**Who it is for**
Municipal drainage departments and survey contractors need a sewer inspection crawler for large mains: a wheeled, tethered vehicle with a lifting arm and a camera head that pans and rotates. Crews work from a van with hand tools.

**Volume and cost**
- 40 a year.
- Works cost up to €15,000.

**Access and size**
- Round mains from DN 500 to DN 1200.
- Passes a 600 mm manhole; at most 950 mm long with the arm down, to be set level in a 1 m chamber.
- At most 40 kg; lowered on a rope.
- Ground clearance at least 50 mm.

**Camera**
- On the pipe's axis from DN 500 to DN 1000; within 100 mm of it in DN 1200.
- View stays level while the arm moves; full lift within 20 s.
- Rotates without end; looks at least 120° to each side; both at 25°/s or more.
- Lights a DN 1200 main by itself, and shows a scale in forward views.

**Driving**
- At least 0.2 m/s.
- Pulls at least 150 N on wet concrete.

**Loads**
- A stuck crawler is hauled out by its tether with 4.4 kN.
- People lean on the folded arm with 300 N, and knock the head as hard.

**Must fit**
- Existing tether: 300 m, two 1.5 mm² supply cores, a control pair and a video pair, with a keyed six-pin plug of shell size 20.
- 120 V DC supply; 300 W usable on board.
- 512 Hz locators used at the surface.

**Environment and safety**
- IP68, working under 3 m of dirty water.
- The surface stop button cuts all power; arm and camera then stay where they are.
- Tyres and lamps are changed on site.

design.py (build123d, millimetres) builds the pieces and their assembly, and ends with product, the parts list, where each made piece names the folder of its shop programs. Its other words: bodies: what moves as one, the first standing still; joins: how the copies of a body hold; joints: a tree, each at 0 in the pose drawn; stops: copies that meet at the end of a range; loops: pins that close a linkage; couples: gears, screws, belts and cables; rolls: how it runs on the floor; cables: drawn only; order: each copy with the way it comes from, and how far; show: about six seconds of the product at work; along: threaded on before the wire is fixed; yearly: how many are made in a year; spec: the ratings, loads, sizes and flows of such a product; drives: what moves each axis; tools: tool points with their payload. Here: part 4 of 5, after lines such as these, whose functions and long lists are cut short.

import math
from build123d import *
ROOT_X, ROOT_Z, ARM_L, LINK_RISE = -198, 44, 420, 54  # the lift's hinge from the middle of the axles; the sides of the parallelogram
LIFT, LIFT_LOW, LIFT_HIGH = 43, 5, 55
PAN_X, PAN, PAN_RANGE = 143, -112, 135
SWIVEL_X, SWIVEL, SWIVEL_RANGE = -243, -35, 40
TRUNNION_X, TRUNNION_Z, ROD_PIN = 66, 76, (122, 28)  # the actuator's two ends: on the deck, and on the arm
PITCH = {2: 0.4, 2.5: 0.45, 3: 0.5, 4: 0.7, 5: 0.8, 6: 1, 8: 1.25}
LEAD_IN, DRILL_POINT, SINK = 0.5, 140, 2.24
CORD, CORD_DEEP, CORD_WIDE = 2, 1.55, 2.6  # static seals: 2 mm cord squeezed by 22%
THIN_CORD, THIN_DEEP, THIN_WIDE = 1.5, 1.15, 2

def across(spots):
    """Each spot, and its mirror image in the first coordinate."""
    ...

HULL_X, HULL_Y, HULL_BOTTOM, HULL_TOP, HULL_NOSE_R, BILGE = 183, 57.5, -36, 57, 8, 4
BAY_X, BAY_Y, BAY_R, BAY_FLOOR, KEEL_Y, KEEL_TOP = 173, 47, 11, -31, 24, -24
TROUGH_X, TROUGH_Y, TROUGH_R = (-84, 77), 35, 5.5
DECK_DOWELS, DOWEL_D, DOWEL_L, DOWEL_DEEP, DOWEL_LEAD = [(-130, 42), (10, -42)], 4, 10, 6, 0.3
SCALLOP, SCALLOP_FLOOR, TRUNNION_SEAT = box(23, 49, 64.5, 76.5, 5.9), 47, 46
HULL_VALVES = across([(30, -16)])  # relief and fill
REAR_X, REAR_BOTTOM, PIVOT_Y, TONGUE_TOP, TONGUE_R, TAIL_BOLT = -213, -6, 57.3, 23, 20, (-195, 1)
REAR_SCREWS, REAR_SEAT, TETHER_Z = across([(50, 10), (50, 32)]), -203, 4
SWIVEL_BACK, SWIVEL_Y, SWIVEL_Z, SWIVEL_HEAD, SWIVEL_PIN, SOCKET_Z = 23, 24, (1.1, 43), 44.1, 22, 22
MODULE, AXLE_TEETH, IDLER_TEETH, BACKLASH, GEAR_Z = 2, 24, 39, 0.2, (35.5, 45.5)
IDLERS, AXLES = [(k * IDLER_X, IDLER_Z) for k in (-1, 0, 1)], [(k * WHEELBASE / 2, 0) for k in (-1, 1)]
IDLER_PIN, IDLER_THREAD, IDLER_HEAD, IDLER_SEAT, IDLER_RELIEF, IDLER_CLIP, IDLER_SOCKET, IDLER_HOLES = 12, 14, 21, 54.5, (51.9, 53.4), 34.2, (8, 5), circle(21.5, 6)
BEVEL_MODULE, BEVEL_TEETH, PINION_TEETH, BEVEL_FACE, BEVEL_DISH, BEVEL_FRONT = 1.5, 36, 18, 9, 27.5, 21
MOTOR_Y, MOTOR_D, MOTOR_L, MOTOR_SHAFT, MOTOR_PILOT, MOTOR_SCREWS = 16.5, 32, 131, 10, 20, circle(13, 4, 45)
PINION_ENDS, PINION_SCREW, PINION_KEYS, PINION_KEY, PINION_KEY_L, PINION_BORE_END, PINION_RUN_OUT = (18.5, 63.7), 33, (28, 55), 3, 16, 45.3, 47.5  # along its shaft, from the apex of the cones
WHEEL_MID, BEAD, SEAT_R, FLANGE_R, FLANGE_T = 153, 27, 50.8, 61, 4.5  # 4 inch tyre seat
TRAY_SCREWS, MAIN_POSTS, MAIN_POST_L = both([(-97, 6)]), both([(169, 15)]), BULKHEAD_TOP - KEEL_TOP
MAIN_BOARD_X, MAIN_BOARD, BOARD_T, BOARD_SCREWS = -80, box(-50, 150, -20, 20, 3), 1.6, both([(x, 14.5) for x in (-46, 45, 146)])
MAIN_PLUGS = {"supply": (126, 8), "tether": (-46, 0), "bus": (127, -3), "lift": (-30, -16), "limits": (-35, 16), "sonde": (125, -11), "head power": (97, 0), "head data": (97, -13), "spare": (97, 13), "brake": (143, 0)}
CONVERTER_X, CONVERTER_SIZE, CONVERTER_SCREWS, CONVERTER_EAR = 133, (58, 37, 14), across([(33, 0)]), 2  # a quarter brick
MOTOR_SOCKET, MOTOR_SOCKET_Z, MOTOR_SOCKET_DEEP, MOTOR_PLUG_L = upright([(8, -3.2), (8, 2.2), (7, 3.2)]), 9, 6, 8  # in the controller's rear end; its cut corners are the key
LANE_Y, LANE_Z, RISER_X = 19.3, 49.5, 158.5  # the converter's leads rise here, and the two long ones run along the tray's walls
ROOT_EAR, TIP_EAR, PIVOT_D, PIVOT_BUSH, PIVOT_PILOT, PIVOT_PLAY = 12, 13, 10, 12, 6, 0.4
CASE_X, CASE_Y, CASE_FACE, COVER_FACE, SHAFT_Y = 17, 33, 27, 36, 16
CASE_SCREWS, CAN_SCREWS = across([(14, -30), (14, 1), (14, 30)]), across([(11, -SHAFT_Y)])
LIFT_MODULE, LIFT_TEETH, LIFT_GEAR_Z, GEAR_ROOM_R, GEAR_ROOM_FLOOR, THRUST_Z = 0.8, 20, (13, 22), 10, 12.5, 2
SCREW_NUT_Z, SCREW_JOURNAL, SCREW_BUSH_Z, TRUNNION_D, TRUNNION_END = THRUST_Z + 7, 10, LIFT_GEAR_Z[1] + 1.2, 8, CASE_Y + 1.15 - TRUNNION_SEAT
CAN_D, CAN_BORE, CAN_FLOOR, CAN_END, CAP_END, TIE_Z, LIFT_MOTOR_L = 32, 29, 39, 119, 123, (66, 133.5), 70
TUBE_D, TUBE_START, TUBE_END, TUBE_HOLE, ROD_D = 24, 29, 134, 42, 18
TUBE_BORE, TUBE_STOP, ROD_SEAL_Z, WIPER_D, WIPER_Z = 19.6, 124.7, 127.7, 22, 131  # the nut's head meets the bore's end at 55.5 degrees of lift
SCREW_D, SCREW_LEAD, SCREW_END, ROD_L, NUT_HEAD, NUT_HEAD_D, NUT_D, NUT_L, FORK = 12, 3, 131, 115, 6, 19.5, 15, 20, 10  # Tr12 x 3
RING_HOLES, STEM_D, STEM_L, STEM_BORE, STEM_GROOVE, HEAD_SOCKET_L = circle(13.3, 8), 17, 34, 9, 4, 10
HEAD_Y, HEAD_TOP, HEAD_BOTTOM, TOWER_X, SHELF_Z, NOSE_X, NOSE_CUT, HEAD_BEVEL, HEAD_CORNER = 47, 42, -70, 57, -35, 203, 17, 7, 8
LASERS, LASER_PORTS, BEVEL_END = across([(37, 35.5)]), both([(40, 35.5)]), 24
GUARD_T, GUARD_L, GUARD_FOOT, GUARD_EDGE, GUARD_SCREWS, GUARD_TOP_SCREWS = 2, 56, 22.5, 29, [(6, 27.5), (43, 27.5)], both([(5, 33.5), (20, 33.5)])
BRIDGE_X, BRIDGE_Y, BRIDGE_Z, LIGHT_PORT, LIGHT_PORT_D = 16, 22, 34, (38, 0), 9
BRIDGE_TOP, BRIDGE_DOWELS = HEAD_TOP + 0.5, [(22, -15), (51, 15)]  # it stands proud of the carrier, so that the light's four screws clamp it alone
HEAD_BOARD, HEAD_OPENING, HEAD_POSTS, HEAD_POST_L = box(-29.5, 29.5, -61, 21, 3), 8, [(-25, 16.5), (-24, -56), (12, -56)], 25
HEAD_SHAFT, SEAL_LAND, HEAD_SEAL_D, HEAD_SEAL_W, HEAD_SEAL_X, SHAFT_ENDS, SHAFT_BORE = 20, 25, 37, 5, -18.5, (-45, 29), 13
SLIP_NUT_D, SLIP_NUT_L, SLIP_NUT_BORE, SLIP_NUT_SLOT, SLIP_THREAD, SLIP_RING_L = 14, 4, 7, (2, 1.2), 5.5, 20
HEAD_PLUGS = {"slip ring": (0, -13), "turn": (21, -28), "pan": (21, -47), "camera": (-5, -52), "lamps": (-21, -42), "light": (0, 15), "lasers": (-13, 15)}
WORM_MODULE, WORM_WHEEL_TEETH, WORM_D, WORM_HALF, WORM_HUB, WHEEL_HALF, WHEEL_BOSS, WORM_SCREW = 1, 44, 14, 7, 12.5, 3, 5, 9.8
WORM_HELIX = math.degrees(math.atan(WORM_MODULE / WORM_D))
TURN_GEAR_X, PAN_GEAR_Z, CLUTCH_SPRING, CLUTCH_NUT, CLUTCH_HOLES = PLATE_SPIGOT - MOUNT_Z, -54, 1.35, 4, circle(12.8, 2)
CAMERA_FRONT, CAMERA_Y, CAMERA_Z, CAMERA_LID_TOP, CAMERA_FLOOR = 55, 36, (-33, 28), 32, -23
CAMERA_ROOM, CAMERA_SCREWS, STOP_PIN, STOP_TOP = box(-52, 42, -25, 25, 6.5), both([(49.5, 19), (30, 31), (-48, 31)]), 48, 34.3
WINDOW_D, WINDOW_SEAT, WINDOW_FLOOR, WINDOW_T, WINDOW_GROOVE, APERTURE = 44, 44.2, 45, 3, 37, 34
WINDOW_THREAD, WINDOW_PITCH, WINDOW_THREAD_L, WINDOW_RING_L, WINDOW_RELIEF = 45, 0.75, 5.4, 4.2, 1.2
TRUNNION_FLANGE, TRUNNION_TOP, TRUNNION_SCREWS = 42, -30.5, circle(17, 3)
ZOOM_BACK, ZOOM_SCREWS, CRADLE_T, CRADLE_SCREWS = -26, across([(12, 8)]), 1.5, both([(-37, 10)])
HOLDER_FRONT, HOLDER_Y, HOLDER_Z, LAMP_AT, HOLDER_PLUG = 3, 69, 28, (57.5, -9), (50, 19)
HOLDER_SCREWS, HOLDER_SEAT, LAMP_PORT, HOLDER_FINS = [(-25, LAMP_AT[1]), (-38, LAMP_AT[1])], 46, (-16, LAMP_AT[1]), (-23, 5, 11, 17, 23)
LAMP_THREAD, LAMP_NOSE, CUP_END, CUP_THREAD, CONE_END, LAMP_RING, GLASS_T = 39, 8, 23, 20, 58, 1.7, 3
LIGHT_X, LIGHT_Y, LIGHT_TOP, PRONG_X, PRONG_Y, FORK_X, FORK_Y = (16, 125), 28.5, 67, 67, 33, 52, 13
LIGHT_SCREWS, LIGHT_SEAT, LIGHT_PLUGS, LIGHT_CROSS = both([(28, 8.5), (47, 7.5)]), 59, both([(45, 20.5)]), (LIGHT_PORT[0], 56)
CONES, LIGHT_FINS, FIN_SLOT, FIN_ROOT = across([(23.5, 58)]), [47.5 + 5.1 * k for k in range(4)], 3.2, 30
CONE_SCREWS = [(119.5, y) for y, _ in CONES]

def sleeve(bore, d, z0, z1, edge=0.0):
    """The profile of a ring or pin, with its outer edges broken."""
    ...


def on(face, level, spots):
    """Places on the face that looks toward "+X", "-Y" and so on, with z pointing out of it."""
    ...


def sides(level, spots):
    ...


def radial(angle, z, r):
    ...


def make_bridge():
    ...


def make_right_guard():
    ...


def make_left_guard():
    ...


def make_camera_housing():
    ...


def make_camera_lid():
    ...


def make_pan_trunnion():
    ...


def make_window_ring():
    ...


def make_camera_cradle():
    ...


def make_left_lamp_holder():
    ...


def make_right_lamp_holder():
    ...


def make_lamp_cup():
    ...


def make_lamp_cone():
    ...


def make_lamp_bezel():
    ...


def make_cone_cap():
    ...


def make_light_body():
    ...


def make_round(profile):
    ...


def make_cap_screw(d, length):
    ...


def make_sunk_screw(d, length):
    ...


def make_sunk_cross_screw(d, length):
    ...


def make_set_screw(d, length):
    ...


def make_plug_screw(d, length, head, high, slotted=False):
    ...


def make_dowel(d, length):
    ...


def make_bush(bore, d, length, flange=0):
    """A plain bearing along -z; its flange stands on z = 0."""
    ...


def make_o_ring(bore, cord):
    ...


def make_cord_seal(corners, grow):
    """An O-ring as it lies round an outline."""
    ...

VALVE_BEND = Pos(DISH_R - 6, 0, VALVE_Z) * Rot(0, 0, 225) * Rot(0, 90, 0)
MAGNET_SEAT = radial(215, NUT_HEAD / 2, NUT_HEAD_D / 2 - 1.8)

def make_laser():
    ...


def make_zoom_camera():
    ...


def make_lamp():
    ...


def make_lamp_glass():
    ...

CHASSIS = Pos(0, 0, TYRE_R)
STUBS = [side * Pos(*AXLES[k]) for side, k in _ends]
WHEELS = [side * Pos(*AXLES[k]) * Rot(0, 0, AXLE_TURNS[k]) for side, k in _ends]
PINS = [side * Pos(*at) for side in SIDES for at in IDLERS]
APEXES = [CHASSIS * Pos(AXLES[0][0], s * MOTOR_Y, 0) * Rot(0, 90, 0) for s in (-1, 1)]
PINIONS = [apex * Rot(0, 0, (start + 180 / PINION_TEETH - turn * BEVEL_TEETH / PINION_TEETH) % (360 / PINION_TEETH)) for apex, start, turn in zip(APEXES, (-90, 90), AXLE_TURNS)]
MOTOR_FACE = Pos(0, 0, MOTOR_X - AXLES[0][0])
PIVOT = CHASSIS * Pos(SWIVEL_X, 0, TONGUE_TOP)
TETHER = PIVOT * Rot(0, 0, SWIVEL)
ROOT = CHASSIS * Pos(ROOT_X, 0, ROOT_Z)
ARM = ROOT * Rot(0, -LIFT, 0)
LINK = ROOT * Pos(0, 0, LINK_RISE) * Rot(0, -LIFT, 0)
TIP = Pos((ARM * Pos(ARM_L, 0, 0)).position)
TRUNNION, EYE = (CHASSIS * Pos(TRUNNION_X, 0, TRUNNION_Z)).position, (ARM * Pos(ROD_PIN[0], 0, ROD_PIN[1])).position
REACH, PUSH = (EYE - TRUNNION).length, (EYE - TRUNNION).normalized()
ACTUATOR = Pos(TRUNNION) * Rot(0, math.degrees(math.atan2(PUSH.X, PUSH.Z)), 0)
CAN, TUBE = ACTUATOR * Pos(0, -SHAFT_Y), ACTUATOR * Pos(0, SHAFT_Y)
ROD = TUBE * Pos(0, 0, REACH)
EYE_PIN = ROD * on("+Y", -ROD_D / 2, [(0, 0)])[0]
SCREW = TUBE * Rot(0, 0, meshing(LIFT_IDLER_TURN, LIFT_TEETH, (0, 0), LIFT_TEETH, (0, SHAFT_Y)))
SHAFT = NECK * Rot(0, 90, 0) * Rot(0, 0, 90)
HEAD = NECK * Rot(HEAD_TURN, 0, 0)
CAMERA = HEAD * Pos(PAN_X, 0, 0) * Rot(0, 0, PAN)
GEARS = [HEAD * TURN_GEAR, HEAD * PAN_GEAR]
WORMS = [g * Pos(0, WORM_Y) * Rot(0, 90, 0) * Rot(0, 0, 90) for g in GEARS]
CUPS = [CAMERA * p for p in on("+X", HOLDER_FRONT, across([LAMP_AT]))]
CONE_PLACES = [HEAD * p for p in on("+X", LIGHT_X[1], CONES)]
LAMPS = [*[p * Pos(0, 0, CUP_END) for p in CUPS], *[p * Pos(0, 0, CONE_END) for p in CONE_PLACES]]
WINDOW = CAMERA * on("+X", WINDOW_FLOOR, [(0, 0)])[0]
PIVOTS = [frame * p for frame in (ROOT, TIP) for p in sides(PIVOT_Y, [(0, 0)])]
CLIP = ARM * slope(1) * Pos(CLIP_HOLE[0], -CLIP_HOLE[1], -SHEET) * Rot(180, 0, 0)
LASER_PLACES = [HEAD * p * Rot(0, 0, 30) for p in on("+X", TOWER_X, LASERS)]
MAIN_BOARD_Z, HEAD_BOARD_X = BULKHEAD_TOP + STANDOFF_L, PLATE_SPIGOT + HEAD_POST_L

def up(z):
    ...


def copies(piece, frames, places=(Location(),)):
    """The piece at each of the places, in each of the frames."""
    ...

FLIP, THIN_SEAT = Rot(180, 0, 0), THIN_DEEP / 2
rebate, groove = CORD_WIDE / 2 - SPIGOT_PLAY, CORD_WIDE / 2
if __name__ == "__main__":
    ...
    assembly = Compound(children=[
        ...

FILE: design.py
        *copies(make_laser(), LASER_PLACES),  # Laser
        *copies(make_o_ring(8.5, 1), LASER_PLACES, [up(0.375)]),  # Laser seal
        *copies(make_set_screw(5, 4), HEAD, on("+Z", HEAD_TOP - 0.2, LASER_PORTS)),  # Port screw
        HEAD * make_right_guard(),  # Right guard-1
        HEAD * make_left_guard(),  # Left guard-1
        *copies(make_sunk_cross_screw(2.5, 6), HEAD, sides(HEAD_Y + GUARD_T, GUARD_SCREWS) + on("+Z", HEAD_TOP + GUARD_T, GUARD_TOP_SCREWS)),  # Guard screw
        HEAD * make_bridge(),  # Bridge-1
        *copies(make_dowel(DOWEL_D, DOWEL_L), HEAD, on("+Z", BRIDGE_Z - DOWEL_L / 2, BRIDGE_DOWELS)),  # Bridge dowel
        HEAD * Pos(PAN_X, 0, BRIDGE_Z) * FLIP * make_bush(8, 10, 6, 15),  # Bridge bush-1
        *copies(make_o_ring(LIGHT_PORT_D + 1, THIN_CORD), HEAD, [Pos(*LIGHT_PORT, z) for z in (BRIDGE_Z + THIN_SEAT, BRIDGE_TOP - THIN_SEAT)]),  # Bridge seal
        HEAD * make_light_body(),  # Light body-1
        *copies(make_cap_screw(4, 30), HEAD, on("+Z", LIGHT_SEAT, LIGHT_SCREWS)),  # Light screw
        *copies(make_plug_screw(10, 4, 16, 1.8), HEAD, on("+Z", LIGHT_TOP, LIGHT_PLUGS)),  # Light plug
        HEAD * on("-Y", -LIGHT_Y, [LIGHT_CROSS])[0] * make_plug_screw(8, 4, 11, 1.5),  # Cross plug-1
        *copies(make_lamp_cone(), CONE_PLACES),  # Lamp cone
        *copies(make_set_screw(3, 4), HEAD, on("+Z", LIGHT_TOP, CONE_SCREWS)),  # Cone screw
        *copies(make_cone_cap(), LAMPS[2:]),  # Cone cap
        *copies(make_lamp_cup(), CUPS),  # Lamp cup
        *copies(make_lamp_bezel(), LAMPS[:2]),  # Lamp bezel
        *copies(make_lamp(), LAMPS),  # Lamp
        *copies(make_round(sleeve(31.5, 37.7, 0, 2)), LAMPS),  # Lamp seal
        *copies(make_lamp_glass(), LAMPS, [up(LAMP_RING) * Rot(0, 0, -25)]),  # Lamp glass
        CAMERA * make_camera_housing(),  # Camera housing-1
        CAMERA * make_camera_lid(),  # Camera lid-1
        CAMERA * up(CAMERA_Z[1] - CORD_DEEP / 2) * make_cord_seal(CAMERA_ROOM, rebate),  # Camera seal-1
        *copies(make_sunk_cross_screw(3, 10), CAMERA, on("+Z", CAMERA_LID_TOP, CAMERA_SCREWS)),  # Camera lid screw
        CAMERA * make_pan_trunnion(),  # Pan trunnion-1
        CAMERA * up(TRUNNION_TOP + THIN_SEAT) * make_o_ring(17, THIN_CORD),  # Trunnion seal-1
        *copies(make_sunk_screw(3, 8), CAMERA, on("-Z", SHELF_Z + 0.5, TRUNNION_SCREWS)),  # Pan trunnion screw
        WINDOW * up(-THIN_SEAT) * make_o_ring(WINDOW_GROOVE + 0.5, THIN_CORD),  # Window seal-1
        WINDOW * make_round(sleeve(0, WINDOW_D, 0, WINDOW_T, 0.3)),  # Window-1
        WINDOW * up(WINDOW_T) * make_round([(18.5, 0), (21.9, 0), (21.9, 3.5), (20, 3.5)]),  # Window cushion-1
        WINDOW * up(CAMERA_FRONT - WINDOW_FLOOR) * Rot(0, 0, 20) * make_window_ring(),  # Window ring-1
        CAMERA * make_camera_cradle(),  # Camera cradle-1
        *copies(make_cap_screw(3, 6), CAMERA, on("+Z", CAMERA_FLOOR + CRADLE_T, CRADLE_SCREWS) + on("-X", ZOOM_BACK - CRADLE_T, ZOOM_SCREWS)),  # Cradle screw
        CAMERA * make_zoom_camera(),  # Zoom camera-1
        CAMERA * make_right_lamp_holder(),  # Right lamp holder-1
        CAMERA * make_left_lamp_holder(),  # Left lamp holder-1
        *copies(make_cap_screw(4, 16), CAMERA, sides(HOLDER_SEAT, HOLDER_SCREWS)),  # Holder screw
        *copies(make_o_ring(7, THIN_CORD), CAMERA, sides(CAMERA_Y + THIN_SEAT, [LAMP_PORT])),  # Holder seal
        *copies(make_plug_screw(8, 6, 13, 3, slotted=True), CAMERA, [p * Rot(0, 0, -40) for p in on("+X", HOLDER_FRONT, across([HOLDER_PLUG]))]),  # Holder plug
    ])


# ---- The product
ALU, STAINLESS, TURNING_STEEL, GEAR_STEEL, BRASS, BRONZE = "aluminium 6061-T6", "stainless steel 304", "stainless steel 316", "alloy steel 42CrMo4", "brass C360", "phosphor bronze"  # 316 cold drawn, 42CrMo4 toughened
DARK, BLACK, OLIVE, SAGE, SLATE, BRIGHT = "#4b4d50 aluminium", "#1b1c1e aluminium", "#64665c aluminium", "#969c8c aluminium", "#5d6566 aluminium", "aluminium"
X, Y, Z = Vector(1, 0, 0), Vector(0, 1, 0), Vector(0, 0, 1)
CORNERS, HANDS = ["right rear", "right front", "left rear", "left front"], ["right", "left"]


def n(name, first, last=None):
    """The names of the first so many copies, or of those from first to last."""
    return [f"{name}-{k}" for k in (range(first, last + 1) if last else range(1, first + 1))]


def share(name, each, k):
    return n(name, each * k - each + 1, each * k)


def one(*names, k=1):
    return [f"{name}-{k}" for name in names]


def spot(frame, *at):
    return (frame * Pos(*at)).position if at else frame.position


def way(frame, along=Z):
    return spot(frame, *along) - frame.position


def thread(male, d, pitch, start, end, places=(Location(),)):
    return [{"male": male, "d": d, "pitch": pitch, "from": spot(p, 0, 0, start), "to": spot(p, 0, 0, end)} for p in places]


def made(name, material, finish, threads=None):
    return {name: {"folder": name.lower().replace(" ", "_"), "material": material, "finish": finish, **({"threads": threads} if threads else {})}}


def bought(names, what, finish=None, material=None, grams=None, **more):
    told = {"bought": what, "finish": finish, "material": material, "grams": grams, **more}
    return {name: {k: v for k, v in told.items() if v} for name in names.split(", ")}


def seals(names, what):
    return bought(names, what, "black rubber", "rubber NBR")


def bushes(names, what):
    return bought(names, f"polymer plain bearing for wet use, 90 MPa, {what}", "dark grey plastic", "PPS-GF40")  # a PPS compound with solid lubricant


PIECES = {
    **made("Hull", ALU, "#2c2d2b aluminium", thread(False, 8, 1, 0, -10, on("-X", -HULL_X, HULL_VALVES)) + thread(False, IDLER_THREAD, 1, -THIN_DEEP, BAY_Y - IDLER_SEAT, sides(IDLER_SEAT, IDLERS))),
    **made("Lid", ALU, "#5f605e aluminium"), **made("Deck", ALU, DARK, thread(False, 10, 1, 0, TROUGH_Y - TRUNNION_SEAT, sides(TRUNNION_SEAT, [(TRUNNION_X, TRUNNION_Z)]))),
    **made("Right side block", ALU, "#aeaca6 aluminium"), **made("Left side block", ALU, "#aeaca6 aluminium"), **made("Bulkhead", ALU, BRIGHT), **made("Main board", "FR4", "green plastic"),
    **made("Motor plate", ALU, BRIGHT), **made("Pinion shaft", GEAR_STEEL, "steel"), **made("Tray", "aluminium 5052-H32", BRIGHT),
    **made("Rear block", ALU, DARK, thread(False, 8, 1.25, 0, -15.5, sides(PIVOT_Y - PIVOT_PILOT, [(ROOT_X, ROOT_Z)]))),
    **made("Swivel", ALU, "#45494f aluminium"), **made("Swivel pin", TURNING_STEEL, "stainless steel"), **made("Swivel bush", BRONZE, "bronze"),
    **made("Bearing carrier", ALU, "#7d7440 aluminium"), **made("Axle", TURNING_STEEL, "stainless steel"), **made("Axle gear", GEAR_STEEL, "steel"), **made("Idler", GEAR_STEEL, "steel"),
    **made("Idler pin", TURNING_STEEL, "stainless steel", thread(True, IDLER_THREAD, 1, BAY_Y, IDLER_RELIEF[0])), **made("Axle spacer", ALU, BRIGHT), **made("Axle sleeve", TURNING_STEEL, "stainless steel"),
    **made("Hub", ALU, BLACK), **made("Rim", ALU, BRIGHT),
    **made("Arm channel", STAINLESS, "#8f8e8b stainless steel"), **made("Arm lug", STAINLESS, "stainless steel"), **made("Link", STAINLESS, "stainless steel"), **made("Rest post", STAINLESS, "stainless steel"),
    **made("Pivot bolt", TURNING_STEEL, "stainless steel", thread(True, 8, 1.25, -PIVOT_PILOT - 2, -PIVOT_PILOT - 13)), **made("Trunnion screw", TURNING_STEEL, "stainless steel", thread(True, 10, 1, 2, TRUNNION_END)),
    **made("Rod pin", TURNING_STEEL, "stainless steel"), **made("Bearing spacer", TURNING_STEEL, "stainless steel"), **made("Clutch nut", BRASS, "brass", thread(False, 20, 1, 0, CLUTCH_NUT)),
    **made("Gear case", ALU, BRIGHT), **made("Gear cover", ALU, "#b9b8b2 aluminium", thread(False, TUBE_D, 1, 0, -5.4, on("+Z", COVER_FACE, [(0, SHAFT_Y)]))),
    **made("Lift gear", GEAR_STEEL, "steel"), **made("Lift idler", BRONZE, "bronze"), **made("Motor can", ALU, "#706f6b aluminium"),
    **made("Can cap", ALU, BLACK), **made("Screw tube", ALU, "#3d3c3c aluminium", thread(True, TUBE_D, 1, TUBE_START + 1.8, COVER_FACE + 1)), **made("Push rod", BRONZE, "bronze"),
    **made("Tip bracket", ALU, SAGE, thread(False, 8, 1.25, 0, -15.5, sides(PIVOT_Y - PIVOT_PILOT, [(0, 0)]))), **made("Coupling block", ALU, "#2e3237 aluminium"),
    **made("Ring nut", BRASS, "nickel", thread(False, 20, 1, 0, 10)), **made("Head shaft", TURNING_STEEL, "stainless steel", thread(True, 20, 1, SHAFT_ENDS[0], -32) + thread(True, 20, 1, TURN_GEAR_X + 3.5, SHAFT_ENDS[1])
                                                                                + thread(False, SLIP_NUT_D, 1, SHAFT_ENDS[1], SHAFT_ENDS[1] - SLIP_THREAD)),
    **made("Socket stem", BRASS, "bronze", thread(False, 14, 1, STEM_L, STEM_L - 8.5)), **made("Slip ring nut", BRASS, "brass", thread(True, SLIP_NUT_D, 1, 0, SLIP_NUT_L)),
    **made("Rear plate", ALU, "#3a3d40 aluminium"), **made("Head carrier", ALU, OLIVE), **made("Bottom cover", ALU, OLIVE), **made("Bridge", ALU, BLACK), **made("Head board", "FR4", "green plastic"),
    **made("Right guard", STAINLESS, "stainless steel"), **made("Left guard", STAINLESS, "stainless steel"),
    **made("Worm wheel", BRONZE, "bronze"), **made("Worm", TURNING_STEEL, "stainless steel"), **made("Worm mount", ALU, BRIGHT),
    **made("Camera housing", ALU, OLIVE, thread(False, WINDOW_THREAD, WINDOW_PITCH, 0, -WINDOW_THREAD_L, on("+X", CAMERA_FRONT, [(0, 0)]))), **made("Camera lid", ALU, OLIVE),
    **made("Pan trunnion", TURNING_STEEL, "stainless steel", thread(True, 20, 1, PAN_GEAR_Z - 8.5, PAN_GEAR_Z - 3.5)),
    **made("Window ring", ALU, BRIGHT, thread(True, WINDOW_THREAD, WINDOW_PITCH, -WINDOW_RELIEF, -WINDOW_RING_L)), **made("Camera cradle", "aluminium 5052-H32", BRIGHT),
    **made("Right lamp holder", ALU, "#7d8277 aluminium", thread(False, CUP_THREAD, 1, 0, -8.5, on("+X", HOLDER_FRONT, [(-LAMP_AT[0], LAMP_AT[1])]))),
    **made("Left lamp holder", ALU, "#7d8277 aluminium", thread(False, CUP_THREAD, 1, 0, -8.5, on("+X", HOLDER_FRONT, [LAMP_AT]))),
    **made("Lamp cup", ALU, BRIGHT, thread(True, CUP_THREAD, 1, -2, -7) + thread(True, LAMP_THREAD, 1, CUP_END - 6, CUP_END)), **made("Lamp bezel", ALU, "#d6d3c8 aluminium", thread(False, LAMP_THREAD, 1, -7.8, 1.6)),
    **made("Lamp cone", ALU, BRIGHT, thread(True, 10, 1, -2, -8) + thread(True, LAMP_THREAD, 1, CONE_END - 6, CONE_END)), **made("Cone cap", ALU, "#dcdad6 aluminium", thread(False, LAMP_THREAD, 1, -7.8, 1.6)),
    **made("Light body", ALU, SLATE, thread(False, 10, 1, 0, -10, on("+X", LIGHT_X[1], CONES))),
    **bought("Tyre", "pneumatic tyre 2.80/2.50-4, block tread, with inner tube", "#a9b3bb rubber", "rubber NR", 620),
    **bought("Inner tube", "pneumatic tyre 2.80/2.50-4, block tread, with inner tube", "black rubber", "rubber", 110),
    **bought("Tyre valve", "bent tube valve TR87", "brass", BRASS, threads=thread(True, 7.7, 0.8, 13, 19, [VALVE_BEND])),
    **bought("Tyre valve cap", "valve cap Vg8", "black plastic", "PP", threads=thread(False, 7.7, 0.8, 0, 6)),
    **bought("Fill valve", "tank valve Vg8, M8 x 1, with bonded seal", "brass", BRASS, threads=thread(True, 8, 1, 0, -7) + thread(True, 7.7, 0.8, 5, 12)),
    **bought("Relief valve", "relief valve 0.7 bar, M8 x 1, IP68, with bonded seal", "stainless steel", TURNING_STEEL, threads=thread(True, 8, 1, 0, -7)),
    **bought("Fill cap", "metal valve cap Vg8", "nickel", BRASS, threads=thread(False, 7.7, 0.8, 0, 6)),
    **bought("Drive motor", "brushless geared motor 24 V 60 W, 32 mm, planetary gearhead 81:1, with encoder", "black paint", "mild steel S235", 520, threads=thread(False, 3, 0.5, 0, -6, on("-Z", 0, MOTOR_SCREWS))),
    **bought("Drive motor shaft", "brushless geared motor 24 V 60 W, 32 mm, planetary gearhead 81:1, with encoder", "steel", "steel C45", 15),
    **bought("Lift motor", "DC geared motor 24 V 25 W, 28 mm, planetary gearhead 30:1, with encoder", "steel", "mild steel S235", 210, threads=thread(False, 3, 0.5, 0, -6, on("-Z", 0, [(x, 0) for x, _ in CAN_SCREWS]))),
    **bought("Lift motor shaft", "DC geared motor 24 V 25 W, 28 mm, planetary gearhead 30:1, with encoder", "steel", "steel C45", 18),
    **bought("Head motor", "DC geared motor 24 V 4 W, 16 mm, planetary gearhead 23:1, with encoder", "steel", "mild steel S235", 52, threads=thread(True, 10, 1, 0, -3.8)),
    **bought("Head motor shaft", "DC geared motor 24 V 4 W, 16 mm, planetary gearhead 23:1, with encoder", "steel", "steel C45", 4),
    **bought("Bevel gear", "bevel gear module 1.5, 36 teeth, hardened", "steel", "case-hardening steel 16MnCr5"),
    **bought("Bevel pinion", "bevel gear module 1.5, 18 teeth, hardened, bored and keyed", "steel", "case-hardening steel 16MnCr5", threads=thread(False, 4, 0.7, 0, -4.5, [radial(180, PINION_SCREW, 9.5)])),
    **bought("Lead screw", "rolled lead screw Tr12 x 3 with machined end and bronze nut", "steel", "steel C45", threads=thread(True, 8, 1, THRUST_Z + 3.7, LIFT_GEAR_Z[0] + 0.5)),
    **bought("Lead nut", "rolled lead screw Tr12 x 3 with machined end and bronze nut", "bronze", BRONZE),
    **bought("Axle bearing inner, Axle bearing outer", "BEARING 6004"),  # clearance C3: 13 to 28 microns, of which the axle's fit takes 8 to 16
    **bought("Pinion bearing inner, Pinion bearing outer", "BEARING 6902"), **bought("Coupling bearing inner, Coupling bearing outer", "BEARING 6803"), **bought("Magnet", "MAGNET 4x1.5"),
    **bought("Head bearing inner, Head bearing outer", "angular-contact ball bearing 71904 AC, 20 x 37 x 9, 25 degrees, for a pair back to back", "steel", "bearing steel 100Cr6"),
    **bought("Pan bearing inner, Pan bearing outer", "BEARING 6804"), **bought("Snap ring", "snap ring SW 20 x 1.2 for shafts", "blackened steel", "spring steel", flexible=True),
    **bought("Thrust bearing seat, Thrust bearing race", "thrust ball bearing F8-19M, 8 x 19 x 7", "steel", "bearing steel 100Cr6"),
    **bushes("Idler bush", "12 x 14 x 11, flanged"), **bushes("Pivot bush", "10 x 12 x 5, flanged"), **bushes("Link bush", "6 x 8 x 5"), **bushes("Lug bush", "8 x 10 x 8"), **bushes("Trunnion bush", "8 x 10 x 7, flanged"),
    **bushes("Worm bush", "4 x 5.5 x 4, flanged"), **bushes("Bridge bush", "8 x 10 x 7, flanged"), **bushes("Screw bush", "10 x 12 x 5, flanged"), **bushes("Worm washer", "thrust washer 4 x 13 x 1"),
    **bought("Rest buffer", "polyamide buffer 12 x 8 with M5 stud", "black plastic", "PA6", threads=thread(True, 5, 0.8, 0, -8)), **seals("Rod wiper", "rod wiper 18 x 22 x 3"),
    **seals("Axle seal", "radial shaft seal 28 x 42 x 6"),  # back to back, with grease between: the inner holds the gas in, the outer keeps water and grit out
    **seals("Head seal", "double-acting radial shaft seal 25 x 37 x 5"),
    **seals("Lid seal", "O-ring 274 x 2"), **seals("Deck seal", "O-ring 65 x 2"), **seals("Plate seal", "O-ring 100 x 2"), **seals("Cover seal", "O-ring 110 x 2"), **seals("Camera seal", "O-ring 88 x 2"),
    **bought("Carrier seal", "ORING 46.5x2"), **bought("Rear seal", "ORING 13x1.5"), **bought("Swivel seal", "ORING 19.5x1.5"), **bought("Idler pin seal", "ORING 14x1.5"), **bought("Can seal", "ORING 26.5x1.5"),
    **bought("Rod seal", "ORING 17.7x1.5"), **bought("Holder seal", "ORING 7x1.5"), **bought("Trunnion seal", "ORING 17x1.5"), **bought("Window seal", "ORING 37.5x1.5"),
    **bought("Bridge seal", "ORING 10x1.5"), **bought("Swivel foot seal", "ORING 18.5x1.5"), **bought("Sonde seal", "ORING 7.5x1.5"), **bought("Laser seal", "ORING 8.5x1"),
    **bought("Can foot seal", "ORING 27.5x1.5"), **bought("Stem seal", "ORING 8.5x1.5"),
    **bought("Lamp seal", "silicone flat seal 31.5 x 37.7 x 2", "#9c2a1c rubber", "silicone"), **bought("Window cushion", "silicone seal ring 37 x 44 x 3.5, 80 Shore", "#a52a1a rubber", "silicone"),
    **bought("Lamp", "halogen reflector lamp MR11, 24 V 10 W, with its miniature GU4 holder 11 x 9.5", "chrome", "glass", 14), **bought("Lamp glass", "ribbed borosilicate disc 37.5 x 3", "clear", "glass"), **bought("Window", "sapphire window 44 x 3", "clear", "glass"),
    **bought("Zoom camera", "zoom block camera, 4.2 to 42 mm, 12 V 3 W", "black plastic", "ABS", 110, threads=thread(False, 3, 0.5, 0, -6, on("-X", ZOOM_BACK, ZOOM_SCREWS))),
    **bought("Laser", "sealed laser pointer module 5 V 1 mW, M8 x 1, with loose leads", "#33363a aluminium", ALU, 12, threads=thread(True, 8, 1, 0, -6)),
    **bought("Slip ring stator", "capsule slip ring 12.9 mm without flange, 12 ways of 2 A", "black plastic", "PC", 9), **bought("Slip ring rotor", "capsule slip ring 12.9 mm without flange, 12 ways of 2 A", "black plastic", "PC", 2),
    **bought("Converter", "isolated DC-DC converter 66 to 160 V in, 24 V 300 W out, with input fuse", "black paint", ALU, 90), **bought("Drive controller", "brushless servo controller 24 V 5 A, 15 A peak, CAN", "dark grey paint", ALU, 30),
    **bought("Motor plug", "keyed plug with friction lock, 12 ways of 6 A", "black plastic", "PA6", 3), **bought("Brake resistor", "thick-film power resistor 8.2 ohm 140 W, TO-247, with leads", "black plastic", "PBT-GF30", 7),
    **bought("Controller nut", "CLINCH M3"), **bought("Lead clip", "P-clip 9 mm for M4, A4, with rubber lining", "stainless steel", TURNING_STEEL),
    **bought("Sonde", "potted locating sonde 512 Hz, 24 V 1 W", "black plastic", "PA6", 70),
    **bought("Limit switch", "twin reed limit switch, potted, 5 V", "black plastic", "PA6", 8),
    **bought("Tether socket", "keyed circular socket, shell 20, 6 pins of 13 A and 250 V, with screw collar and panel seal", "#5b5a33 paint", ALU, 60, threads=thread(True, 24, 1, 0, -6.4)),
    **bought("Deck socket", "keyed push-pull socket, 6 pins of 8 A, IP68, with panel seal", "chrome", BRASS, 14, threads=thread(True, 14, 1, 0, -11)),
    **bought("Head socket", "keyed push-pull socket, 12 pins of 5 A, IP68, with panel seal", "bronze", BRASS, 16, threads=thread(True, 14, 1, 0, -7)),
    **bought("Lead plug", "keyed push-pull plug, 6 pins of 8 A, IP68", "chrome", BRASS, 32), **bought("Blind plug", "push-pull blanking plug, IP68", "chrome", BRASS, 32), **bought("Head plug", "keyed push-pull elbow plug, 12 pins of 5 A, IP68, with a cord grip for two leads", "chrome", BRASS, 22),
    **bought("Lid socket", "keyed push-pull socket, 6 pins of 8 A, potted gas-tight, IP68, with panel seal", "chrome", BRASS, 14, threads=thread(True, 14, 1, 0, -11)),
    **bought("Actuator plug", "keyed push-pull elbow plug, 6 pins of 8 A, IP68, with cord grip", "chrome", BRASS, 32),
    **bought("Can gland", "cable gland M8 x 1, IP68", "nickel", BRASS, threads=thread(True, 8, 1, 0, -8)), **bought("Standoff", "STANDOFF M3x6"),
    **bought("Cable tie", "cable tie 4.5 x 140", "light grey plastic", "PA6", flexible=True), **bought("Gland tie", "cable tie 2.5 x 100", "light grey plastic", "PA6", flexible=True),
    **bought("Main post", "hexagon spacer M3 x 45, male and female", "nickel", BRASS, threads=thread(True, 3, 0.5, 0, -6) + thread(False, 3, 0.5, MAIN_POST_L, MAIN_POST_L - 7)),
    **bought("Head post", "hexagon spacer M3 x 25, male and female", "nickel", BRASS, threads=thread(True, 3, 0.5, 0, -6) + thread(False, 3, 0.5, HEAD_POST_L, HEAD_POST_L - 7)),
    **bought("Axle key", "parallel key DIN 6885 A 6 x 6 x 18, A4", "stainless steel", TURNING_STEEL), **bought("Lift key", "parallel key DIN 6885 A 2 x 2 x 7", "steel", "steel C45"), **bought("Head key", "parallel key DIN 6885 A 3 x 3 x 8", "stainless steel", STAINLESS),
    **bought("Gear key", "parallel key DIN 6885 A 6 x 6 x 25", "steel", "steel C45"), **bought("Pinion key", "parallel key DIN 6885 A 3 x 3 x 16", "steel", "steel C45"), **bought("Bulkhead dowel", "pull dowel ISO 8735 6 x 16", "steel", "bearing steel 100Cr6"),
    **bought("Axle circlip", "DIN6799 12"), **bought("Idler clip", "DIN6799 9"), **bought("Screw nut", "ISO4035 M8x1"),
    **bought("Clutch spring", "disc spring DIN 2093 C 40, 40 x 20.4 x 1", "blackened steel", "spring steel"),  # 2.3 high when free, 1.35 as fitted: 1 kN
    **bought("Ring washer", "serrated safety washer 21 x 30 x 1.5, A4", "stainless steel", TURNING_STEEL),
    **bought("Grease screw", "sealing socket screw M4 x 5 with O-ring, A4", "stainless steel", TURNING_STEEL, threads=thread(True, 4, 0.7, 0, -5)),
    **bought("Wheel washer", "washer ISO 7094 8, A4", "stainless steel", STAINLESS),
    **bought("Light plug", "sealing screw plug M10 x 1, A4", "stainless steel", STAINLESS, threads=thread(True, 10, 1, 0, -4)), **bought("Cross plug", "sealing screw plug M8 x 1, A4", "stainless steel", STAINLESS, threads=thread(True, 8, 1, 0, -4)),
    **bought("Holder plug", "slotted screw plug M8 x 1, A4", "stainless steel", STAINLESS, threads=thread(True, 8, 1, 0, -6)),
    **bought("Deck screw", "cheese head screw with cross recess ISO 7048 M4 x 20, A4", "stainless steel", TURNING_STEEL, threads=thread(True, 4, PITCH[4], 0, -20)),
    **{name: {"bought": f"countersunk screw with cross recess ISO 7046 M{d} x {length}, A4", "finish": "stainless steel", "material": TURNING_STEEL, "threads": thread(True, d, PITCH[d], (1 - SINK) * d / 2, -length)}
       for name, d, length in (("Lid screw", 4, 16), ("Camera lid screw", 3, 10), ("Guard screw", 2.5, 6))},
    **{name: {"bought": size, "finish": "stainless steel", "material": "stainless steel 316"} for names, size in {
        "Controller screw": "ISO4762 M3x20", "Resistor screw": "ISO4762 M3x10", "Clip screw": "ISO4762 M4x6", "Deck dowel, Bridge dowel": "ISO2338 4x10", "Side screw": "ISO4762 M5x30", "Rear screw": "ISO4762 M6x30", "Carrier screw": "ISO4762 M4x12", "Rim screw": "ISO4762 M5x12",
        "Wheel screw": "ISO4762 M8x20", "Bulkhead screw": "ISO4762 M5x12", "Sonde screw": "ISO4762 M4x10", "Pinion screw": "ISO4026 M4x4", "Drive motor screw, Converter screw": "ISO4762 M3x8",
        "Motor plate screw": "ISO4762 M5x16", "Motor plate dowel": "ISO2338 4x12", "Mount dowel": "ISO2338 3x6", "Tail bolt": "ISO4017 M6x8",
        "Tray screw, Main board screw, Head board screw, Mount screw, Cradle screw": "ISO4762 M3x6", "Gear cover screw, Plate screw": "ISO4762 M3x16", "Lift motor screw": "ISO4762 M3x14", "Coupling bolt": "ISO4017 M8x20",
        "Worm screw, Stem screw, Cone screw": "ISO4026 M3x4", "Cover screw": "ISO10642 M3x10", "Pan trunnion screw": "ISO10642 M3x8", "Port screw": "ISO4026 M5x4",
        "Light screw": "ISO4762 M4x30", "Holder screw": "ISO4762 M4x16", "Hook pin": "ISO2338 8x30", "Swivel screw": "ISO4026 M5x10", "Root link pin": "ISO2338 6x18", "Tip link pin": "ISO2338 6x28",
        "Lift idler pin": "ISO2338 5x26", "Rod clip": "DIN6799 6"}.items() for name in names.split(", ")},
}

INNER_DISC = ["Bevel gear-1", "Axle spacer-1", "Bevel gear-2", "Axle spacer-2"]
IDLER_NAMES = [f"{hand} idler {k}" for hand in HANDS for k in (1, 2, 3)]
BODIES = {
    "chassis": ["Hull-1"],
    **{f"{corner} wheel": [*one("Axle", "Axle gear", "Axle circlip", "Hub", "Rim", "Tyre", "Inner tube", "Tyre valve", "Tyre valve cap", "Wheel washer", "Wheel screw", k=k), INNER_DISC[k - 1],
                           *one("Axle key", "Gear key", "Axle sleeve", k=k), *share("Axle bearing inner", 2, k), *share("Rim screw", 4, k)] for k, corner in enumerate(CORNERS, 1)},
    **{name: one("Idler", "Idler bush", k=k) for k, name in enumerate(IDLER_NAMES, 1)},
    **{f"{hand} pinion": [*one("Drive motor shaft", "Pinion shaft", "Pinion bearing inner", "Coupling bearing inner", "Bevel pinion", "Pinion screw", k=k), *share("Pinion key", 2, k)] for k, hand in enumerate(HANDS, 1)},
    "swivel": [*one("Swivel", "Tether socket"), *n("Swivel bush", 2)],
    "arm": [*one("Arm channel", "Arm lug", "Lug bush", "Lead clip", "Clip screw"), *n("Pivot bush", 4), *n("Rest post", 2), *n("Rest buffer", 2)],
    "link": ["Link-1", *n("Link bush", 2)],
    "actuator": [*one("Gear case", "Gear cover", "Motor can", "Can foot seal", "Lift motor", "Can cap", "Can seal", "Can gland", "Cable tie", "Gland tie", "Lift idler pin", "Thrust bearing seat", "Screw bush", "Screw tube", "Rod seal", "Rod wiper", "Limit switch"),
                 *n("Trunnion bush", 2), *n("Gear cover screw", 6), *n("Lift motor screw", 2)],
    "lift pinion": one("Lift motor shaft", "Lift gear", "Lift key"),
    "lift idler": ["Lift idler-1"],
    "lead screw": [*one("Lead screw", "Thrust bearing race", "Screw nut"), *one("Lift gear", "Lift key", k=2)],
    "push rod": one("Push rod", "Lead nut", "Magnet", "Rod pin", "Rod clip"),
    "tip": [*one("Tip bracket", "Tip link pin", "Coupling block", "Ring nut", "Ring washer", "Head shaft", "Head key", "Bearing spacer", "Socket stem", "Head socket", "Head plug", "Slip ring stator", "Worm wheel", "Clutch spring", "Clutch nut"),
            *one("Snap ring", "Stem seal", "Stem screw", "Slip ring nut"), *n("Pivot bolt", 3, 4), *n("Coupling bolt", 2), *n("Head bearing inner", 2)],
    "head": [*one("Head carrier", "Rear plate", "Plate seal", "Head board", "Slip ring rotor", "Bottom cover", "Cover seal", "Grease screw", "Right guard", "Left guard", "Bridge", "Bridge bush", "Light body", "Cross plug", "Pan bearing outer"),
             *[c for name in ("Head bearing outer", "Head seal", "Worm mount", "Worm bush", "Head motor", "Laser", "Laser seal", "Port screw", "Bridge seal", "Bridge dowel", "Light plug", "Lamp cone", "Cone screw", "Cone cap") for c in n(name, 2)],
             *[c for name in ("Head post", "Head board screw") for c in n(name, 3)], *[c for name in ("Mount screw", "Mount dowel", "Plate screw", "Cover screw", "Light screw") for c in n(name, 4)],
             *n("Guard screw", 8), "Relief valve-2", *n("Fill valve", 2, 3), *n("Fill cap", 2, 3), *n("Lamp", 3, 4), *n("Lamp seal", 3, 4), *n("Lamp glass", 3, 4)],
    "rotation worm": one("Worm", "Worm washer", "Worm screw", "Head motor shaft"),
    "pan worm": one("Worm", "Worm washer", "Worm screw", "Head motor shaft", k=2),
    "camera": [*one("Camera housing", "Camera lid", "Camera seal", "Pan trunnion", "Trunnion seal", "Window seal", "Window", "Window cushion", "Window ring", "Camera cradle", "Zoom camera", "Right lamp holder", "Left lamp holder"),
               *[c for name in ("Holder seal", "Holder plug", "Lamp cup", "Lamp bezel", "Lamp", "Lamp seal", "Lamp glass") for c in n(name, 2)], *n("Pan trunnion screw", 3),
               *n("Camera lid screw", 6), *n("Cradle screw", 4), *n("Holder screw", 4), *one("Worm wheel", "Clutch spring", "Clutch nut", k=2), "Pan bearing inner-1"],
}

PRESSED = [
    *[(c, f"Bearing carrier-{k}") for k in range(1, 5) for c in share("Axle seal", 2, k)], *[(c, f"Axle-{k}") for k in range(1, 5) for c in share("Axle bearing inner", 2, k)],
    *zip(n("Idler bush", 6), n("Idler", 6)), *zip(n("Hook pin", 2), one("Right side block", "Left side block")), *[(c, "Hull-1") for c in n("Bulkhead dowel", 2)],
    *[(c, "Arm channel-1") for c in n("Pivot bush", 4)], *[(c, "Link-1") for c in n("Link bush", 2)], one("Lug bush", "Arm lug"), one("Root link pin", "Rear block"), one("Tip link pin", "Tip bracket"),
    *[(c, "Gear case-1") for c in n("Trunnion bush", 2) + one("Lift idler pin", "Thrust bearing seat")], one("Screw bush", "Gear cover"), one("Can cap", "Motor can"), one("Rod wiper", "Screw tube"),
    *[one(name, "Pinion shaft", k=k) for k in (1, 2) for name in ("Pinion bearing inner", "Coupling bearing inner")],
    *[(c, "Bulkhead-1") for c in n("Motor plate dowel", 2)], *[(c, "Tray-1") for c in n("Standoff", 6) + n("Controller nut", 4)], *zip(n("Mount dowel", 4), 2 * ["Rear plate-1"] + 2 * ["Head carrier-1"]),
    *[(c, "Lid-1") for c in n("Deck dowel", 2)], *[(c, "Head carrier-1") for c in n("Bridge dowel", 2)], *zip(n("Motor plug", 2), n("Drive controller", 2)),
    *zip(one("Blind plug") + n("Lead plug", 2) + n("Actuator plug", 2), n("Deck socket", 3) + n("Lid socket", 2)), one("Head plug", "Head socket"),  # the plugs latch in their sockets, and let go when their sleeves are pulled
    *[(c, "Rear plate-1") for c in n("Head bearing outer", 2) + one("Head seal")], one("Pan bearing outer", "Head carrier"), ("Head seal-2", "Head carrier-1"),
    *zip(n("Worm bush", 2), n("Worm mount", 2)), one("Bridge bush", "Bridge"),
]
GLUED = [
    *zip(n("Tyre valve", 4), n("Inner tube", 4)),  # vulcanised by the tube's maker
    one("Lead nut", "Push rod"), one("Magnet", "Lead nut"), one("Limit switch", "Screw tube"), *[(c, "Swivel-1") for c in n("Swivel bush", 2)],  # epoxy
    *[(c, f"Bearing carrier-{k}") for k in range(1, 5) for c in share("Axle bearing outer", 2, k)],  # these and the next slide on to their shoulders, in medium bearing retainer
    *[(c, "Bulkhead-1") for c in n("Pinion bearing outer", 2) + n("Coupling bearing outer", 2)],
    *zip(n("Lamp glass", 4), n("Lamp bezel", 2) + n("Cone cap", 2)),  # bedded in silicone, so that they come off with their rings
    *zip(n("Lamp cup", 2), one("Right lamp holder", "Left lamp holder")), *[(c, "Light body-1") for c in n("Lamp cone", 2)], *[(c, "Head carrier-1") for c in n("Port screw", 2)],
    one("Screw tube", "Gear cover"),  # these threads are sealed and locked for good
    *[(c, "Deck-1") for c in n("Trunnion screw", 2)],  # set to 0.15 of side play, and held there by threadlocker
]
# Every other screw and nut goes in with medium threadlocker, but the ring nut, the lamps' rings and the valves' caps.
# Hull and head are filled to 0.5 bar, and their relief valves open at 0.7: that is 5 MPa in the lamps' glasses, and 85 N on the window.
# The actuator is a sealed volume of its own, and a leak in it stops at the lid's potted sockets. It is closed with its rod right out, so the rod's stroke of 22 cm3 only raises its pressure, and draws no water in.


def hinge(name, on_body, moves, frame, along=Z, **more):
    return {"name": name, "type": "hinge", "on": on_body, "moves": moves, "at": spot(frame), "axis": way(frame, along), **more}


def rod_travel(lift):
    return (spot(ROOT * Rot(0, -lift, 0), ROD_PIN[0], 0, ROD_PIN[1]) - TRUNNION).length - REACH


ROD_OUT = TUBE_STOP - NUT_HEAD + ROD_L - REACH
JOINTS = [
    *[{**hinge(f"{corner} wheel", "chassis", f"{corner} wheel", stub * up(WHEEL_MID)), "axis": Y} for corner, stub in zip(CORNERS, STUBS)],
    *[{**hinge(name, "chassis", name, pin * up(sum(GEAR_Z) / 2)), "axis": Y} for name, pin in zip(IDLER_NAMES, PINS)],
    *[hinge(f"{hand} pinion", "chassis", f"{hand} pinion", apex * MOTOR_FACE) for hand, apex in zip(HANDS, APEXES)],
    hinge("swivel", "chassis", "swivel", PIVOT * up(SOCKET_Z), range=[-SWIVEL_RANGE - SWIVEL, SWIVEL_RANGE - SWIVEL], holds_by="load"),
    hinge("lift", "chassis", "arm", ROOT, -Y, range=[LIFT_LOW - LIFT, LIFT_HIGH - LIFT]),  # from its rests on the deck to half a degree short of the rod's stop
    hinge("levelling", "arm", "tip", TIP, Y), hinge("link", "chassis", "link", LINK, -Y), hinge("actuator", "chassis", "actuator", ACTUATOR, Y),
    {**hinge("push rod", "actuator", "push rod", TUBE * up(TUBE_END)), "type": "slide", "range": [rod_travel(LIFT_LOW), ROD_OUT]},
    hinge("lead screw", "actuator", "lead screw", TUBE * up(CASE_FACE)), hinge("lift idler", "actuator", "lift idler", ACTUATOR * up(sum(LIFT_GEAR_Z) / 2)), hinge("lift pinion", "actuator", "lift pinion", CAN * up(CAN_FLOOR)),
    hinge("head rotation", "tip", "head", SHAFT), hinge("rotation worm", "head", "rotation worm", WORMS[0]),
    hinge("camera pan", "head", "camera", CAMERA * up(SHELF_Z), range=[-PAN_RANGE - PAN, PAN_RANGE - PAN]), hinge("pan worm", "head", "pan worm", WORMS[1]),
]


def train(hand, joints, gears):
    """A row of spur gears, each driving the next."""
    teeth = [AXLE_TEETH, *3 * [IDLER_TEETH], AXLE_TEETH]
    joints = [f"{hand} rear wheel", *[f"{hand} idler {k}" for k in joints], f"{hand} front wheel"]
    return [{"follows": joints[k + 1], "drive": joints[k], "ratio": -teeth[k] / teeth[k + 1], "between": [gears[k + 1], gears[k]]} for k in range(4)]


COUPLES = [
    *train("right", (1, 2, 3), ["Axle gear-1", *n("Idler", 3), "Axle gear-2"]), *train("left", (3, 2, 1), ["Axle gear-3", *n("Idler", 4, 6)[::-1], "Axle gear-4"]),
    *[{"follows": f"{hand} pinion", "drive": f"{hand} rear wheel", "ratio": sign * BEVEL_TEETH / PINION_TEETH, "between": one("Bevel pinion", "Bevel gear", k=k)} for k, (hand, sign) in enumerate(zip(HANDS, (1, -1)), 1)],
    {"follows": "lead screw", "drive": "push rod", "ratio": -360 / SCREW_LEAD, "between": one("Lead screw", "Lead nut"), "unit": True},
    {"follows": "lift idler", "drive": "lead screw", "ratio": -1, "between": ["Lift idler-1", "Lift gear-2"]}, {"follows": "lift pinion", "drive": "lift idler", "ratio": -1, "between": one("Lift gear", "Lift idler")},
    {"follows": "rotation worm", "drive": "head rotation", "ratio": -WORM_WHEEL_TEETH, "between": one("Worm", "Worm wheel")},
    {"follows": "pan worm", "drive": "camera pan", "ratio": -WORM_WHEEL_TEETH, "between": one("Worm", "Worm wheel", k=2)},
]


def put(names, frame=Location(), along=Z, travel=40, then=None, **more):
    """A step of the assembly: the copies come from that side of the frame; with then, they take a second straight way."""
    names, out = [names] if isinstance(names, str) else list(names), way(frame, along)
    return {"put": names, **({"path": [out * travel, then]} if then else {"from": out, "travel": travel}), **more}


def group(name, first, *steps):
    return {"group": name, "steps": [{"put": [first] if isinstance(first, str) else first}, *steps]}


def rings(name, k):
    return one(f"{name} inner", f"{name} outer", k=k)


def lamp_steps(k, ring):
    return [put(c, LAMPS[k - 1]) for c in (*one("Lamp", "Lamp seal", "Lamp glass", k=k), ring)]


def worm_steps(k):
    """The drive goes on its seat; the wheel turns a little as it slides into the worm."""
    frame, lead = GEARS[k - 1], math.pi * WORM_MODULE * WORM_WHEEL_TEETH / math.tan(math.radians(WORM_HELIX))
    return [group(f"worm drive {k}", f"Worm mount-{k}", put(f"Worm bush-{k}", frame, X, 5, way(frame) * 30), put(f"Worm-{k}", frame), put(f"Worm washer-{k}", frame),
                  put(one("Head motor", "Head motor shaft", k=k), frame, X), put(f"Worm screw-{k}", frame, -Y)),
            put(share("Mount dowel", 2, k), frame, Z, 50), put(f"@worm drive {k}", frame, Z, 50), put(share("Mount screw", 2, k), frame, Z, 50), put(f"Worm wheel-{k}", frame, Z, 40, lead=lead, at=spot(frame)), put(f"Clutch spring-{k}", frame), put(f"Clutch nut-{k}", frame)]


OUT_OF_HULL = Z * 110
ORDER = [
    {"put": ["Hull-1"]},
    *[step for k, p in enumerate(PINS, 1) for step in (
        group(f"idler {k}", f"Idler-{k}", put(f"Idler bush-{k}", p)), put(f"@idler {k}", p, -Z, 11.2, OUT_OF_HULL),
        group(f"idler pin {k}", f"Idler pin-{k}", put(f"Idler pin seal-{k}", p, -Z)), put(f"@idler pin {k}", p), put(f"Idler clip-{k}", travel=70))],
    *[step for k, w in enumerate(WHEELS, 1) for step in (
        put(f"Axle gear-{k}", w, -Z, 11.2, OUT_OF_HULL), put(INNER_DISC[k - 1], travel=110),
        group(f"axle {k}", f"Bearing carrier-{k}", put(rings("Axle bearing", 2 * k), w), *[put(c, w) for c in share("Axle seal", 2, k)], put(f"Axle-{k}", w, Z, 85),  # a tube backs the inner ring from inside
              put(f"Axle sleeve-{k}", w, -Z, 60), put(rings("Axle bearing", 2 * k - 1), w, -Z, 50), put(one("Axle key", "Gear key", k=k), w, X), put(f"Carrier seal-{k}", w, -Z)),  # pressed by its inner ring, as the outer one slides
        put(f"@axle {k}", w, Z, 55), put(share("Carrier screw", 6, k), w), put(f"Axle circlip-{k}", travel=90))],
    group("sonde", "Sonde-1", put("Sonde seal-1")), put("@sonde", along=-Z), put(n("Sonde screw", 2), along=-Z),
    group("drives", "Bulkhead-1", put(n("Motor plate dowel", 2), along=X), *[step for k, p in enumerate(PINIONS, 1) for step in (
        group(f"pinion shaft {k}", f"Pinion shaft-{k}", put(rings("Coupling bearing", k), p, -Z, 50)), put(f"@pinion shaft {k}", p, Z, 55), put(rings("Pinion bearing", k), p, -Z, 55),
        put(f"Pinion key-{2 * k - 1}", p, X, 3, way(p, -Z) * 40), put(f"Bevel pinion-{k}", p, -Z, 55), put(f"Pinion screw-{k}", p, -X))],
        group("motors", "Motor plate-1", *[step for k, p in enumerate(PINIONS, 1) for step in (
            group(f"gearmotor {k}", one("Drive motor", "Drive motor shaft", k=k), put(f"Pinion key-{2 * k}", p, X)), put(f"@gearmotor {k}", p), put(share("Drive motor screw", 4, k), p, -Z))]),
        put("@motors", along=X), put(n("Motor plate screw", 2), along=X, travel=150)),
    put("@drives", along=X, travel=14, then=OUT_OF_HULL), put(n("Bulkhead dowel", 2), travel=100), put(n("Bulkhead screw", 2), travel=100),
    put("Converter-1", along=-X, travel=32, then=OUT_OF_HULL), *[put(c, travel=100) for c in (n("Converter screw", 2), "Brake resistor-1", "Resistor screw-1", n("Main post", 2))],
    group("tray", "Tray-1", put(n("Standoff", 6), along=-Z), put(n("Controller nut", 4), along=-Z)),  # the leads from below are passed up through its windows
    *[put(c, travel=60) for c in ("@tray", n("Tray screw", 4), "Main board-1", n("Main board screw", 6), n("Drive controller", 2), n("Controller screw", 4))],
    put(n("Motor plug", 2), along=-X, travel=MOTOR_SOCKET_DEEP + 1, then=Z * 50),
    put("Fill valve-1", along=-X), put("Fill cap-1", along=-X), put("Relief valve-1", along=-X),
    group("rear block", "Rear block-1", group("swivel", "Swivel-1", put("Swivel bush-1", along=-Z), put("Swivel bush-2")), put("@swivel", travel=100),
          group("swivel pin", "Swivel pin-1", *[put(c, along=-Z, travel=75) for c in ("Swivel seal-2", "Swivel seal-1", "Swivel foot seal-1")]), put("@swivel pin", travel=100),
          *[put(one("Swivel screw", "Tail bolt", k=k), along=Y * s) for k, s in ((1, -1), (2, 1))], put("Tether socket-1", TETHER, -X), put("Rear seal-1", along=X)),
    put("@rear block", along=-X), put(n("Rear screw", 4), along=-X, travel=90),
    group("lid", "Lid-1", put(n("Lid socket", 2)), put(n("Deck dowel", 2)), group("deck", "Deck-1", put(n("Deck socket", 3), along=X), put("Deck seal-1", along=-Z)), put("@deck", travel=60)),
    put("Lid seal-1"), put("@lid", travel=120), put(n("Lid screw", 2)), put(n("Deck screw", 8)),  # held 120 above the open hull, its five leads are plugged into the main board; their loops then fold into the tray
    *[step for k, (c, s) in enumerate(zip(one("Right side block", "Left side block"), (-1, 1)), 1) for step in (
        group(f"side {k}", c, put(f"Hook pin-{k}", along=Y * s)), put(f"@side {k}", along=Y * s), put(share("Side screw", 2, k), along=Y * s))],
    group("actuator", "Gear cover-1", put("Screw bush-1", ACTUATOR, -Z),
          group("motor", "Motor can-1", put("Can foot seal-1", ACTUATOR, -Z), put(one("Lift motor", "Lift motor shaft"), ACTUATOR, Z, 120), group("cap", "Can cap-1", put("Can seal-1", ACTUATOR, -Z), put("Can gland-1", ACTUATOR)), put("@cap", ACTUATOR)),
          put("@motor", ACTUATOR), put(n("Lift motor screw", 2), ACTUATOR, -Z), put(one("Lead screw", "Lead nut"), ACTUATOR), put("Magnet-1", ROD * MAGNET_SEAT), put("Lift key-1", CAN, X), put("Lift key-2", SCREW, X),
          put(n("Lift gear", 2), ACTUATOR, -Z), put("Lift idler-1", ACTUATOR, -Z), put("Screw nut-1", ACTUATOR, -Z), put(one("Thrust bearing race", "Thrust bearing seat"), ACTUATOR, -Z),
          group("case", "Gear case-1", put("Lift idler pin-1", ACTUATOR), put("Trunnion bush-1", along=-Y), put("Trunnion bush-2", along=Y)), put("@case", ACTUATOR, -Z), put(n("Gear cover screw", 6), ACTUATOR, Z, 130),
          put("Push rod-1", ACTUATOR, Z, 60), group("tube", "Screw tube-1", put("Rod seal-1", ACTUATOR), put("Rod wiper-1", ACTUATOR)), put("@tube", ACTUATOR, Z, 200), put("Limit switch-1", ACTUATOR, -X),
          {"put": one("Cable tie", "Gland tie"), "in_place": "tied"}),
    put("@actuator", travel=80), put("Trunnion screw-1", along=-Y), put("Trunnion screw-2", along=Y), put(n("Actuator plug", 2)),
    group("link", "Link-1", put(n("Link bush", 2), along=Y)), put("@link", travel=60), put("Root link pin-1", along=-Y, travel=70), put("Tip bracket-1", along=X), put("Tip link pin-1", along=-Y, travel=80),
    group("channel", "Arm channel-1", *[put(c, ARM, -Z, 60) for c in ("Arm lug-1", n("Rest post", 2), n("Rest buffer", 2))], put("Lug bush-1", ARM, Y, 12, way(ARM, -Z) * 50),
          *[put(f"Pivot bush-{k}", p, -Z, 8, way(ARM, -Z) * 40) for k, p in enumerate(PIVOTS, 1)]), put("@channel", ARM, Z, 120),
    *[put(f"Pivot bolt-{k}", p) for k, p in enumerate(PIVOTS, 1)], put("Rod pin-1", ARM, Y, 22, way(ARM, -Z) * 50), put("Rod clip-1", EYE_PIN, -X, 60),
    put("Coupling block-1", along=X), put("Coupling bolt-1", along=-Y), put("Coupling bolt-2", along=Y), put("Ring washer-1", along=-Y, travel=50), put("Ring nut-1", along=-Y, travel=50),
    group("head", "Head carrier-1", put(rings("Pan bearing", 1), HEAD, Z, 100), put("Head seal-2", HEAD, Z, 100), put(n("Port screw", 2), HEAD), put(n("Bridge dowel", 2), HEAD),
          group("camera", "Camera housing-1", put("Trunnion seal-1", CAMERA, -Z), put("Pan trunnion-1", CAMERA, -Z), put(n("Pan trunnion screw", 3), CAMERA, -Z),
                *[put(c, WINDOW) for c in one("Window seal", "Window", "Window cushion", "Window ring")],
                group("zoom", "Zoom camera-1", put("Camera cradle-1", CAMERA, -X), put(n("Cradle screw", 3, 4), CAMERA, -X)), put("@zoom", CAMERA, Z, 70), put(n("Cradle screw", 2), CAMERA, Z, 70),
                *[put(c, CAMERA) for c in ("Camera seal-1", "Camera lid-1", n("Camera lid screw", 6))],
                *[step for k, (c, s) in enumerate(zip(one("Right lamp holder", "Left lamp holder"), (-1, 1)), 1) for step in (
                    group(f"lamp {k}", c, put(f"Holder seal-{k}", CAMERA, Y * -s), put(f"Holder plug-{k}", CAMERA, X), put(f"Lamp cup-{k}", CAMERA, X), *lamp_steps(k, f"Lamp bezel-{k}")),
                    put(f"@lamp {k}", CAMERA, Y * s), put(share("Holder screw", 2, k), CAMERA, Y * s))]),
          put("@camera", HEAD, Z, 130), *[step for k in (1, 2) for step in (  # the lasers' wires get their contacts' housing once they are through
              group(f"laser {k}", f"Laser-{k}", put(f"Laser seal-{k}", HEAD, -X)), put(f"@laser {k}", HEAD, X, 7, way(HEAD) * 40))],
          *worm_steps(2), *[put(c, HEAD, -Z) for c in ("Cover seal-1", "Bottom cover-1", n("Cover screw", 4))],
          put("Right guard-1", HEAD, -Y), put("Left guard-1", HEAD, Y), put(n("Guard screw", 2), HEAD, -Y), put(n("Guard screw", 3, 4), HEAD, Y), put(n("Guard screw", 5, 8), HEAD),
          group("bridge", "Bridge-1", put("Bridge bush-1", HEAD, -Z), put("Bridge seal-1", HEAD, -Z), put("Bridge seal-2", HEAD)), put("@bridge", HEAD),
          group("light", "Light body-1", put(n("Light plug", 2), HEAD), put("Cross plug-1", HEAD, -Y), put("Fill valve-3", HEAD, -X), put("Fill cap-3", HEAD, -X), put(n("Lamp cone", 2), HEAD, X), put(n("Cone screw", 2), HEAD),
                *lamp_steps(3, "Cone cap-1"), *lamp_steps(4, "Cone cap-2")),
          put("@light", HEAD, Z, 60), put(n("Light screw", 4), HEAD, Z, 50),
          group("rear plate", "Rear plate-1", put(rings("Head bearing", 1), HEAD, -X), put("Head seal-1", HEAD, -X), put("Bearing spacer-1", HEAD, X), put(rings("Head bearing", 2), HEAD, X), put("Head shaft-1", HEAD, -X, 60),
                put("Snap ring-1", HEAD, X), *worm_steps(1), put(one("Slip ring stator", "Slip ring rotor"), HEAD, X),
                # the slip ring's wires come out through shaft and stem, and are soldered; the stem is then screwed on to the socket, which is held still, and pushed home without turning
                group("stem", "Head socket-1", put("Socket stem-1", HEAD, X), put("Stem seal-1", HEAD, X)), put("@stem", HEAD, -X), put("Stem screw-1", SHAFT, -X, 60),
                *[put(c, HEAD, X) for c in ("Slip ring nut-1", n("Head post", 3), "Head board-1", n("Head board screw", 3))], put("Head key-1", SHAFT, X, 60)),
          put("Plate seal-1", HEAD, -X), put("@rear plate", HEAD, -X, 60), put(n("Plate screw", 4), HEAD, -X, 100),  # last: all leads hang out of the cavity, and are plugged into the board before it closes
          *[put(c, HEAD, -Y) for c in one("Grease screw") + one("Fill valve", "Fill cap", k=2)], put("Relief valve-2", HEAD, Y)),
    put("@head", along=X, travel=90), put("Head plug-1", along=-X, travel=10, then=-Z * 60), put(one("Blind plug") + n("Lead plug", 2), along=X),
    put("Lead clip-1", CLIP), put("Clip screw-1", CLIP),
    *[step for k, w in enumerate(WHEELS, 1) for step in (
        group(f"wheel {k}", f"Rim-{k}", put(f"Tyre valve-{k}", w, -X, 18, way(w) * 50), put(one("Tyre", "Inner tube", k=k), w, -Z, 100), put(f"Hub-{k}", w, -Z), put(share("Rim screw", 4, k), w, Z, 100),
              put(f"Tyre valve cap-{k}", w * VALVE_BEND, Z, 8, way(w) * 50)),
        put(f"@wheel {k}", w, Z, 50), put(f"Wheel washer-{k}", w, Z, 90), put(f"Wheel screw-{k}", w, Z, 100))],
]


def leg(body, frame, *points):
    return [(body, spot(frame, *p)) for p in points]


def lead(d, finish, *legs):
    """A cable along straight legs, which bends round each corner with 3.3 diameters' radius."""
    stops = [stop for part in legs for stop in part]
    runs = [b[1] - a[1] for a, b in zip(stops, stops[1:])]
    through = [[*stops[0], runs[0].normalized()]]
    for (body, at), before, after in zip(stops[1:], runs, runs[1:]):
        back = 3.3 * d * math.tan(math.radians(before.get_angle(after)) / 2)
        through += [[body, at + run.normalized() * sign * back, run.normalized()] for run, sign in ((before, -1), (after, 1))][back < 0.3:]
    return {"d": d, "finish": finish, "through": [*through, [*stops[-1], runs[-1].normalized()]]}


def inside(*points):
    return leg("chassis", CHASSIS, *points)


def in_head(*points):
    return leg("head", HEAD, *points)


def main_plug(name, high):
    x, y = MAIN_PLUGS[name]
    return inside((MAIN_BOARD_X + x, y, MAIN_BOARD_Z + BOARD_T + 6), (MAIN_BOARD_X + x, y, high))


def head_plug(name, shift=0, high=50.5):
    y, z = HEAD_PLUGS[name]
    return in_head((HEAD_BOARD_X + BOARD_T + 4, y + shift, z), (high, y + shift, z))


def tether_tail(rise, reach, y):
    """From the socket to the swivel's axis, down the pin's bore, which is its free length, and forward into the hull."""
    return [*leg("swivel", TETHER, (6.4 - SWIVEL_BACK, 0, SOCKET_Z + rise), (reach, 0, SOCKET_Z + rise)), *inside((SWIVEL_X, y, TETHER_Z), (-162, y, TETHER_Z))]


def riser(y):
    return inside((RISER_X, y, KEEL_TOP + CONVERTER_SIZE[2]), (RISER_X, y, LANE_Z))
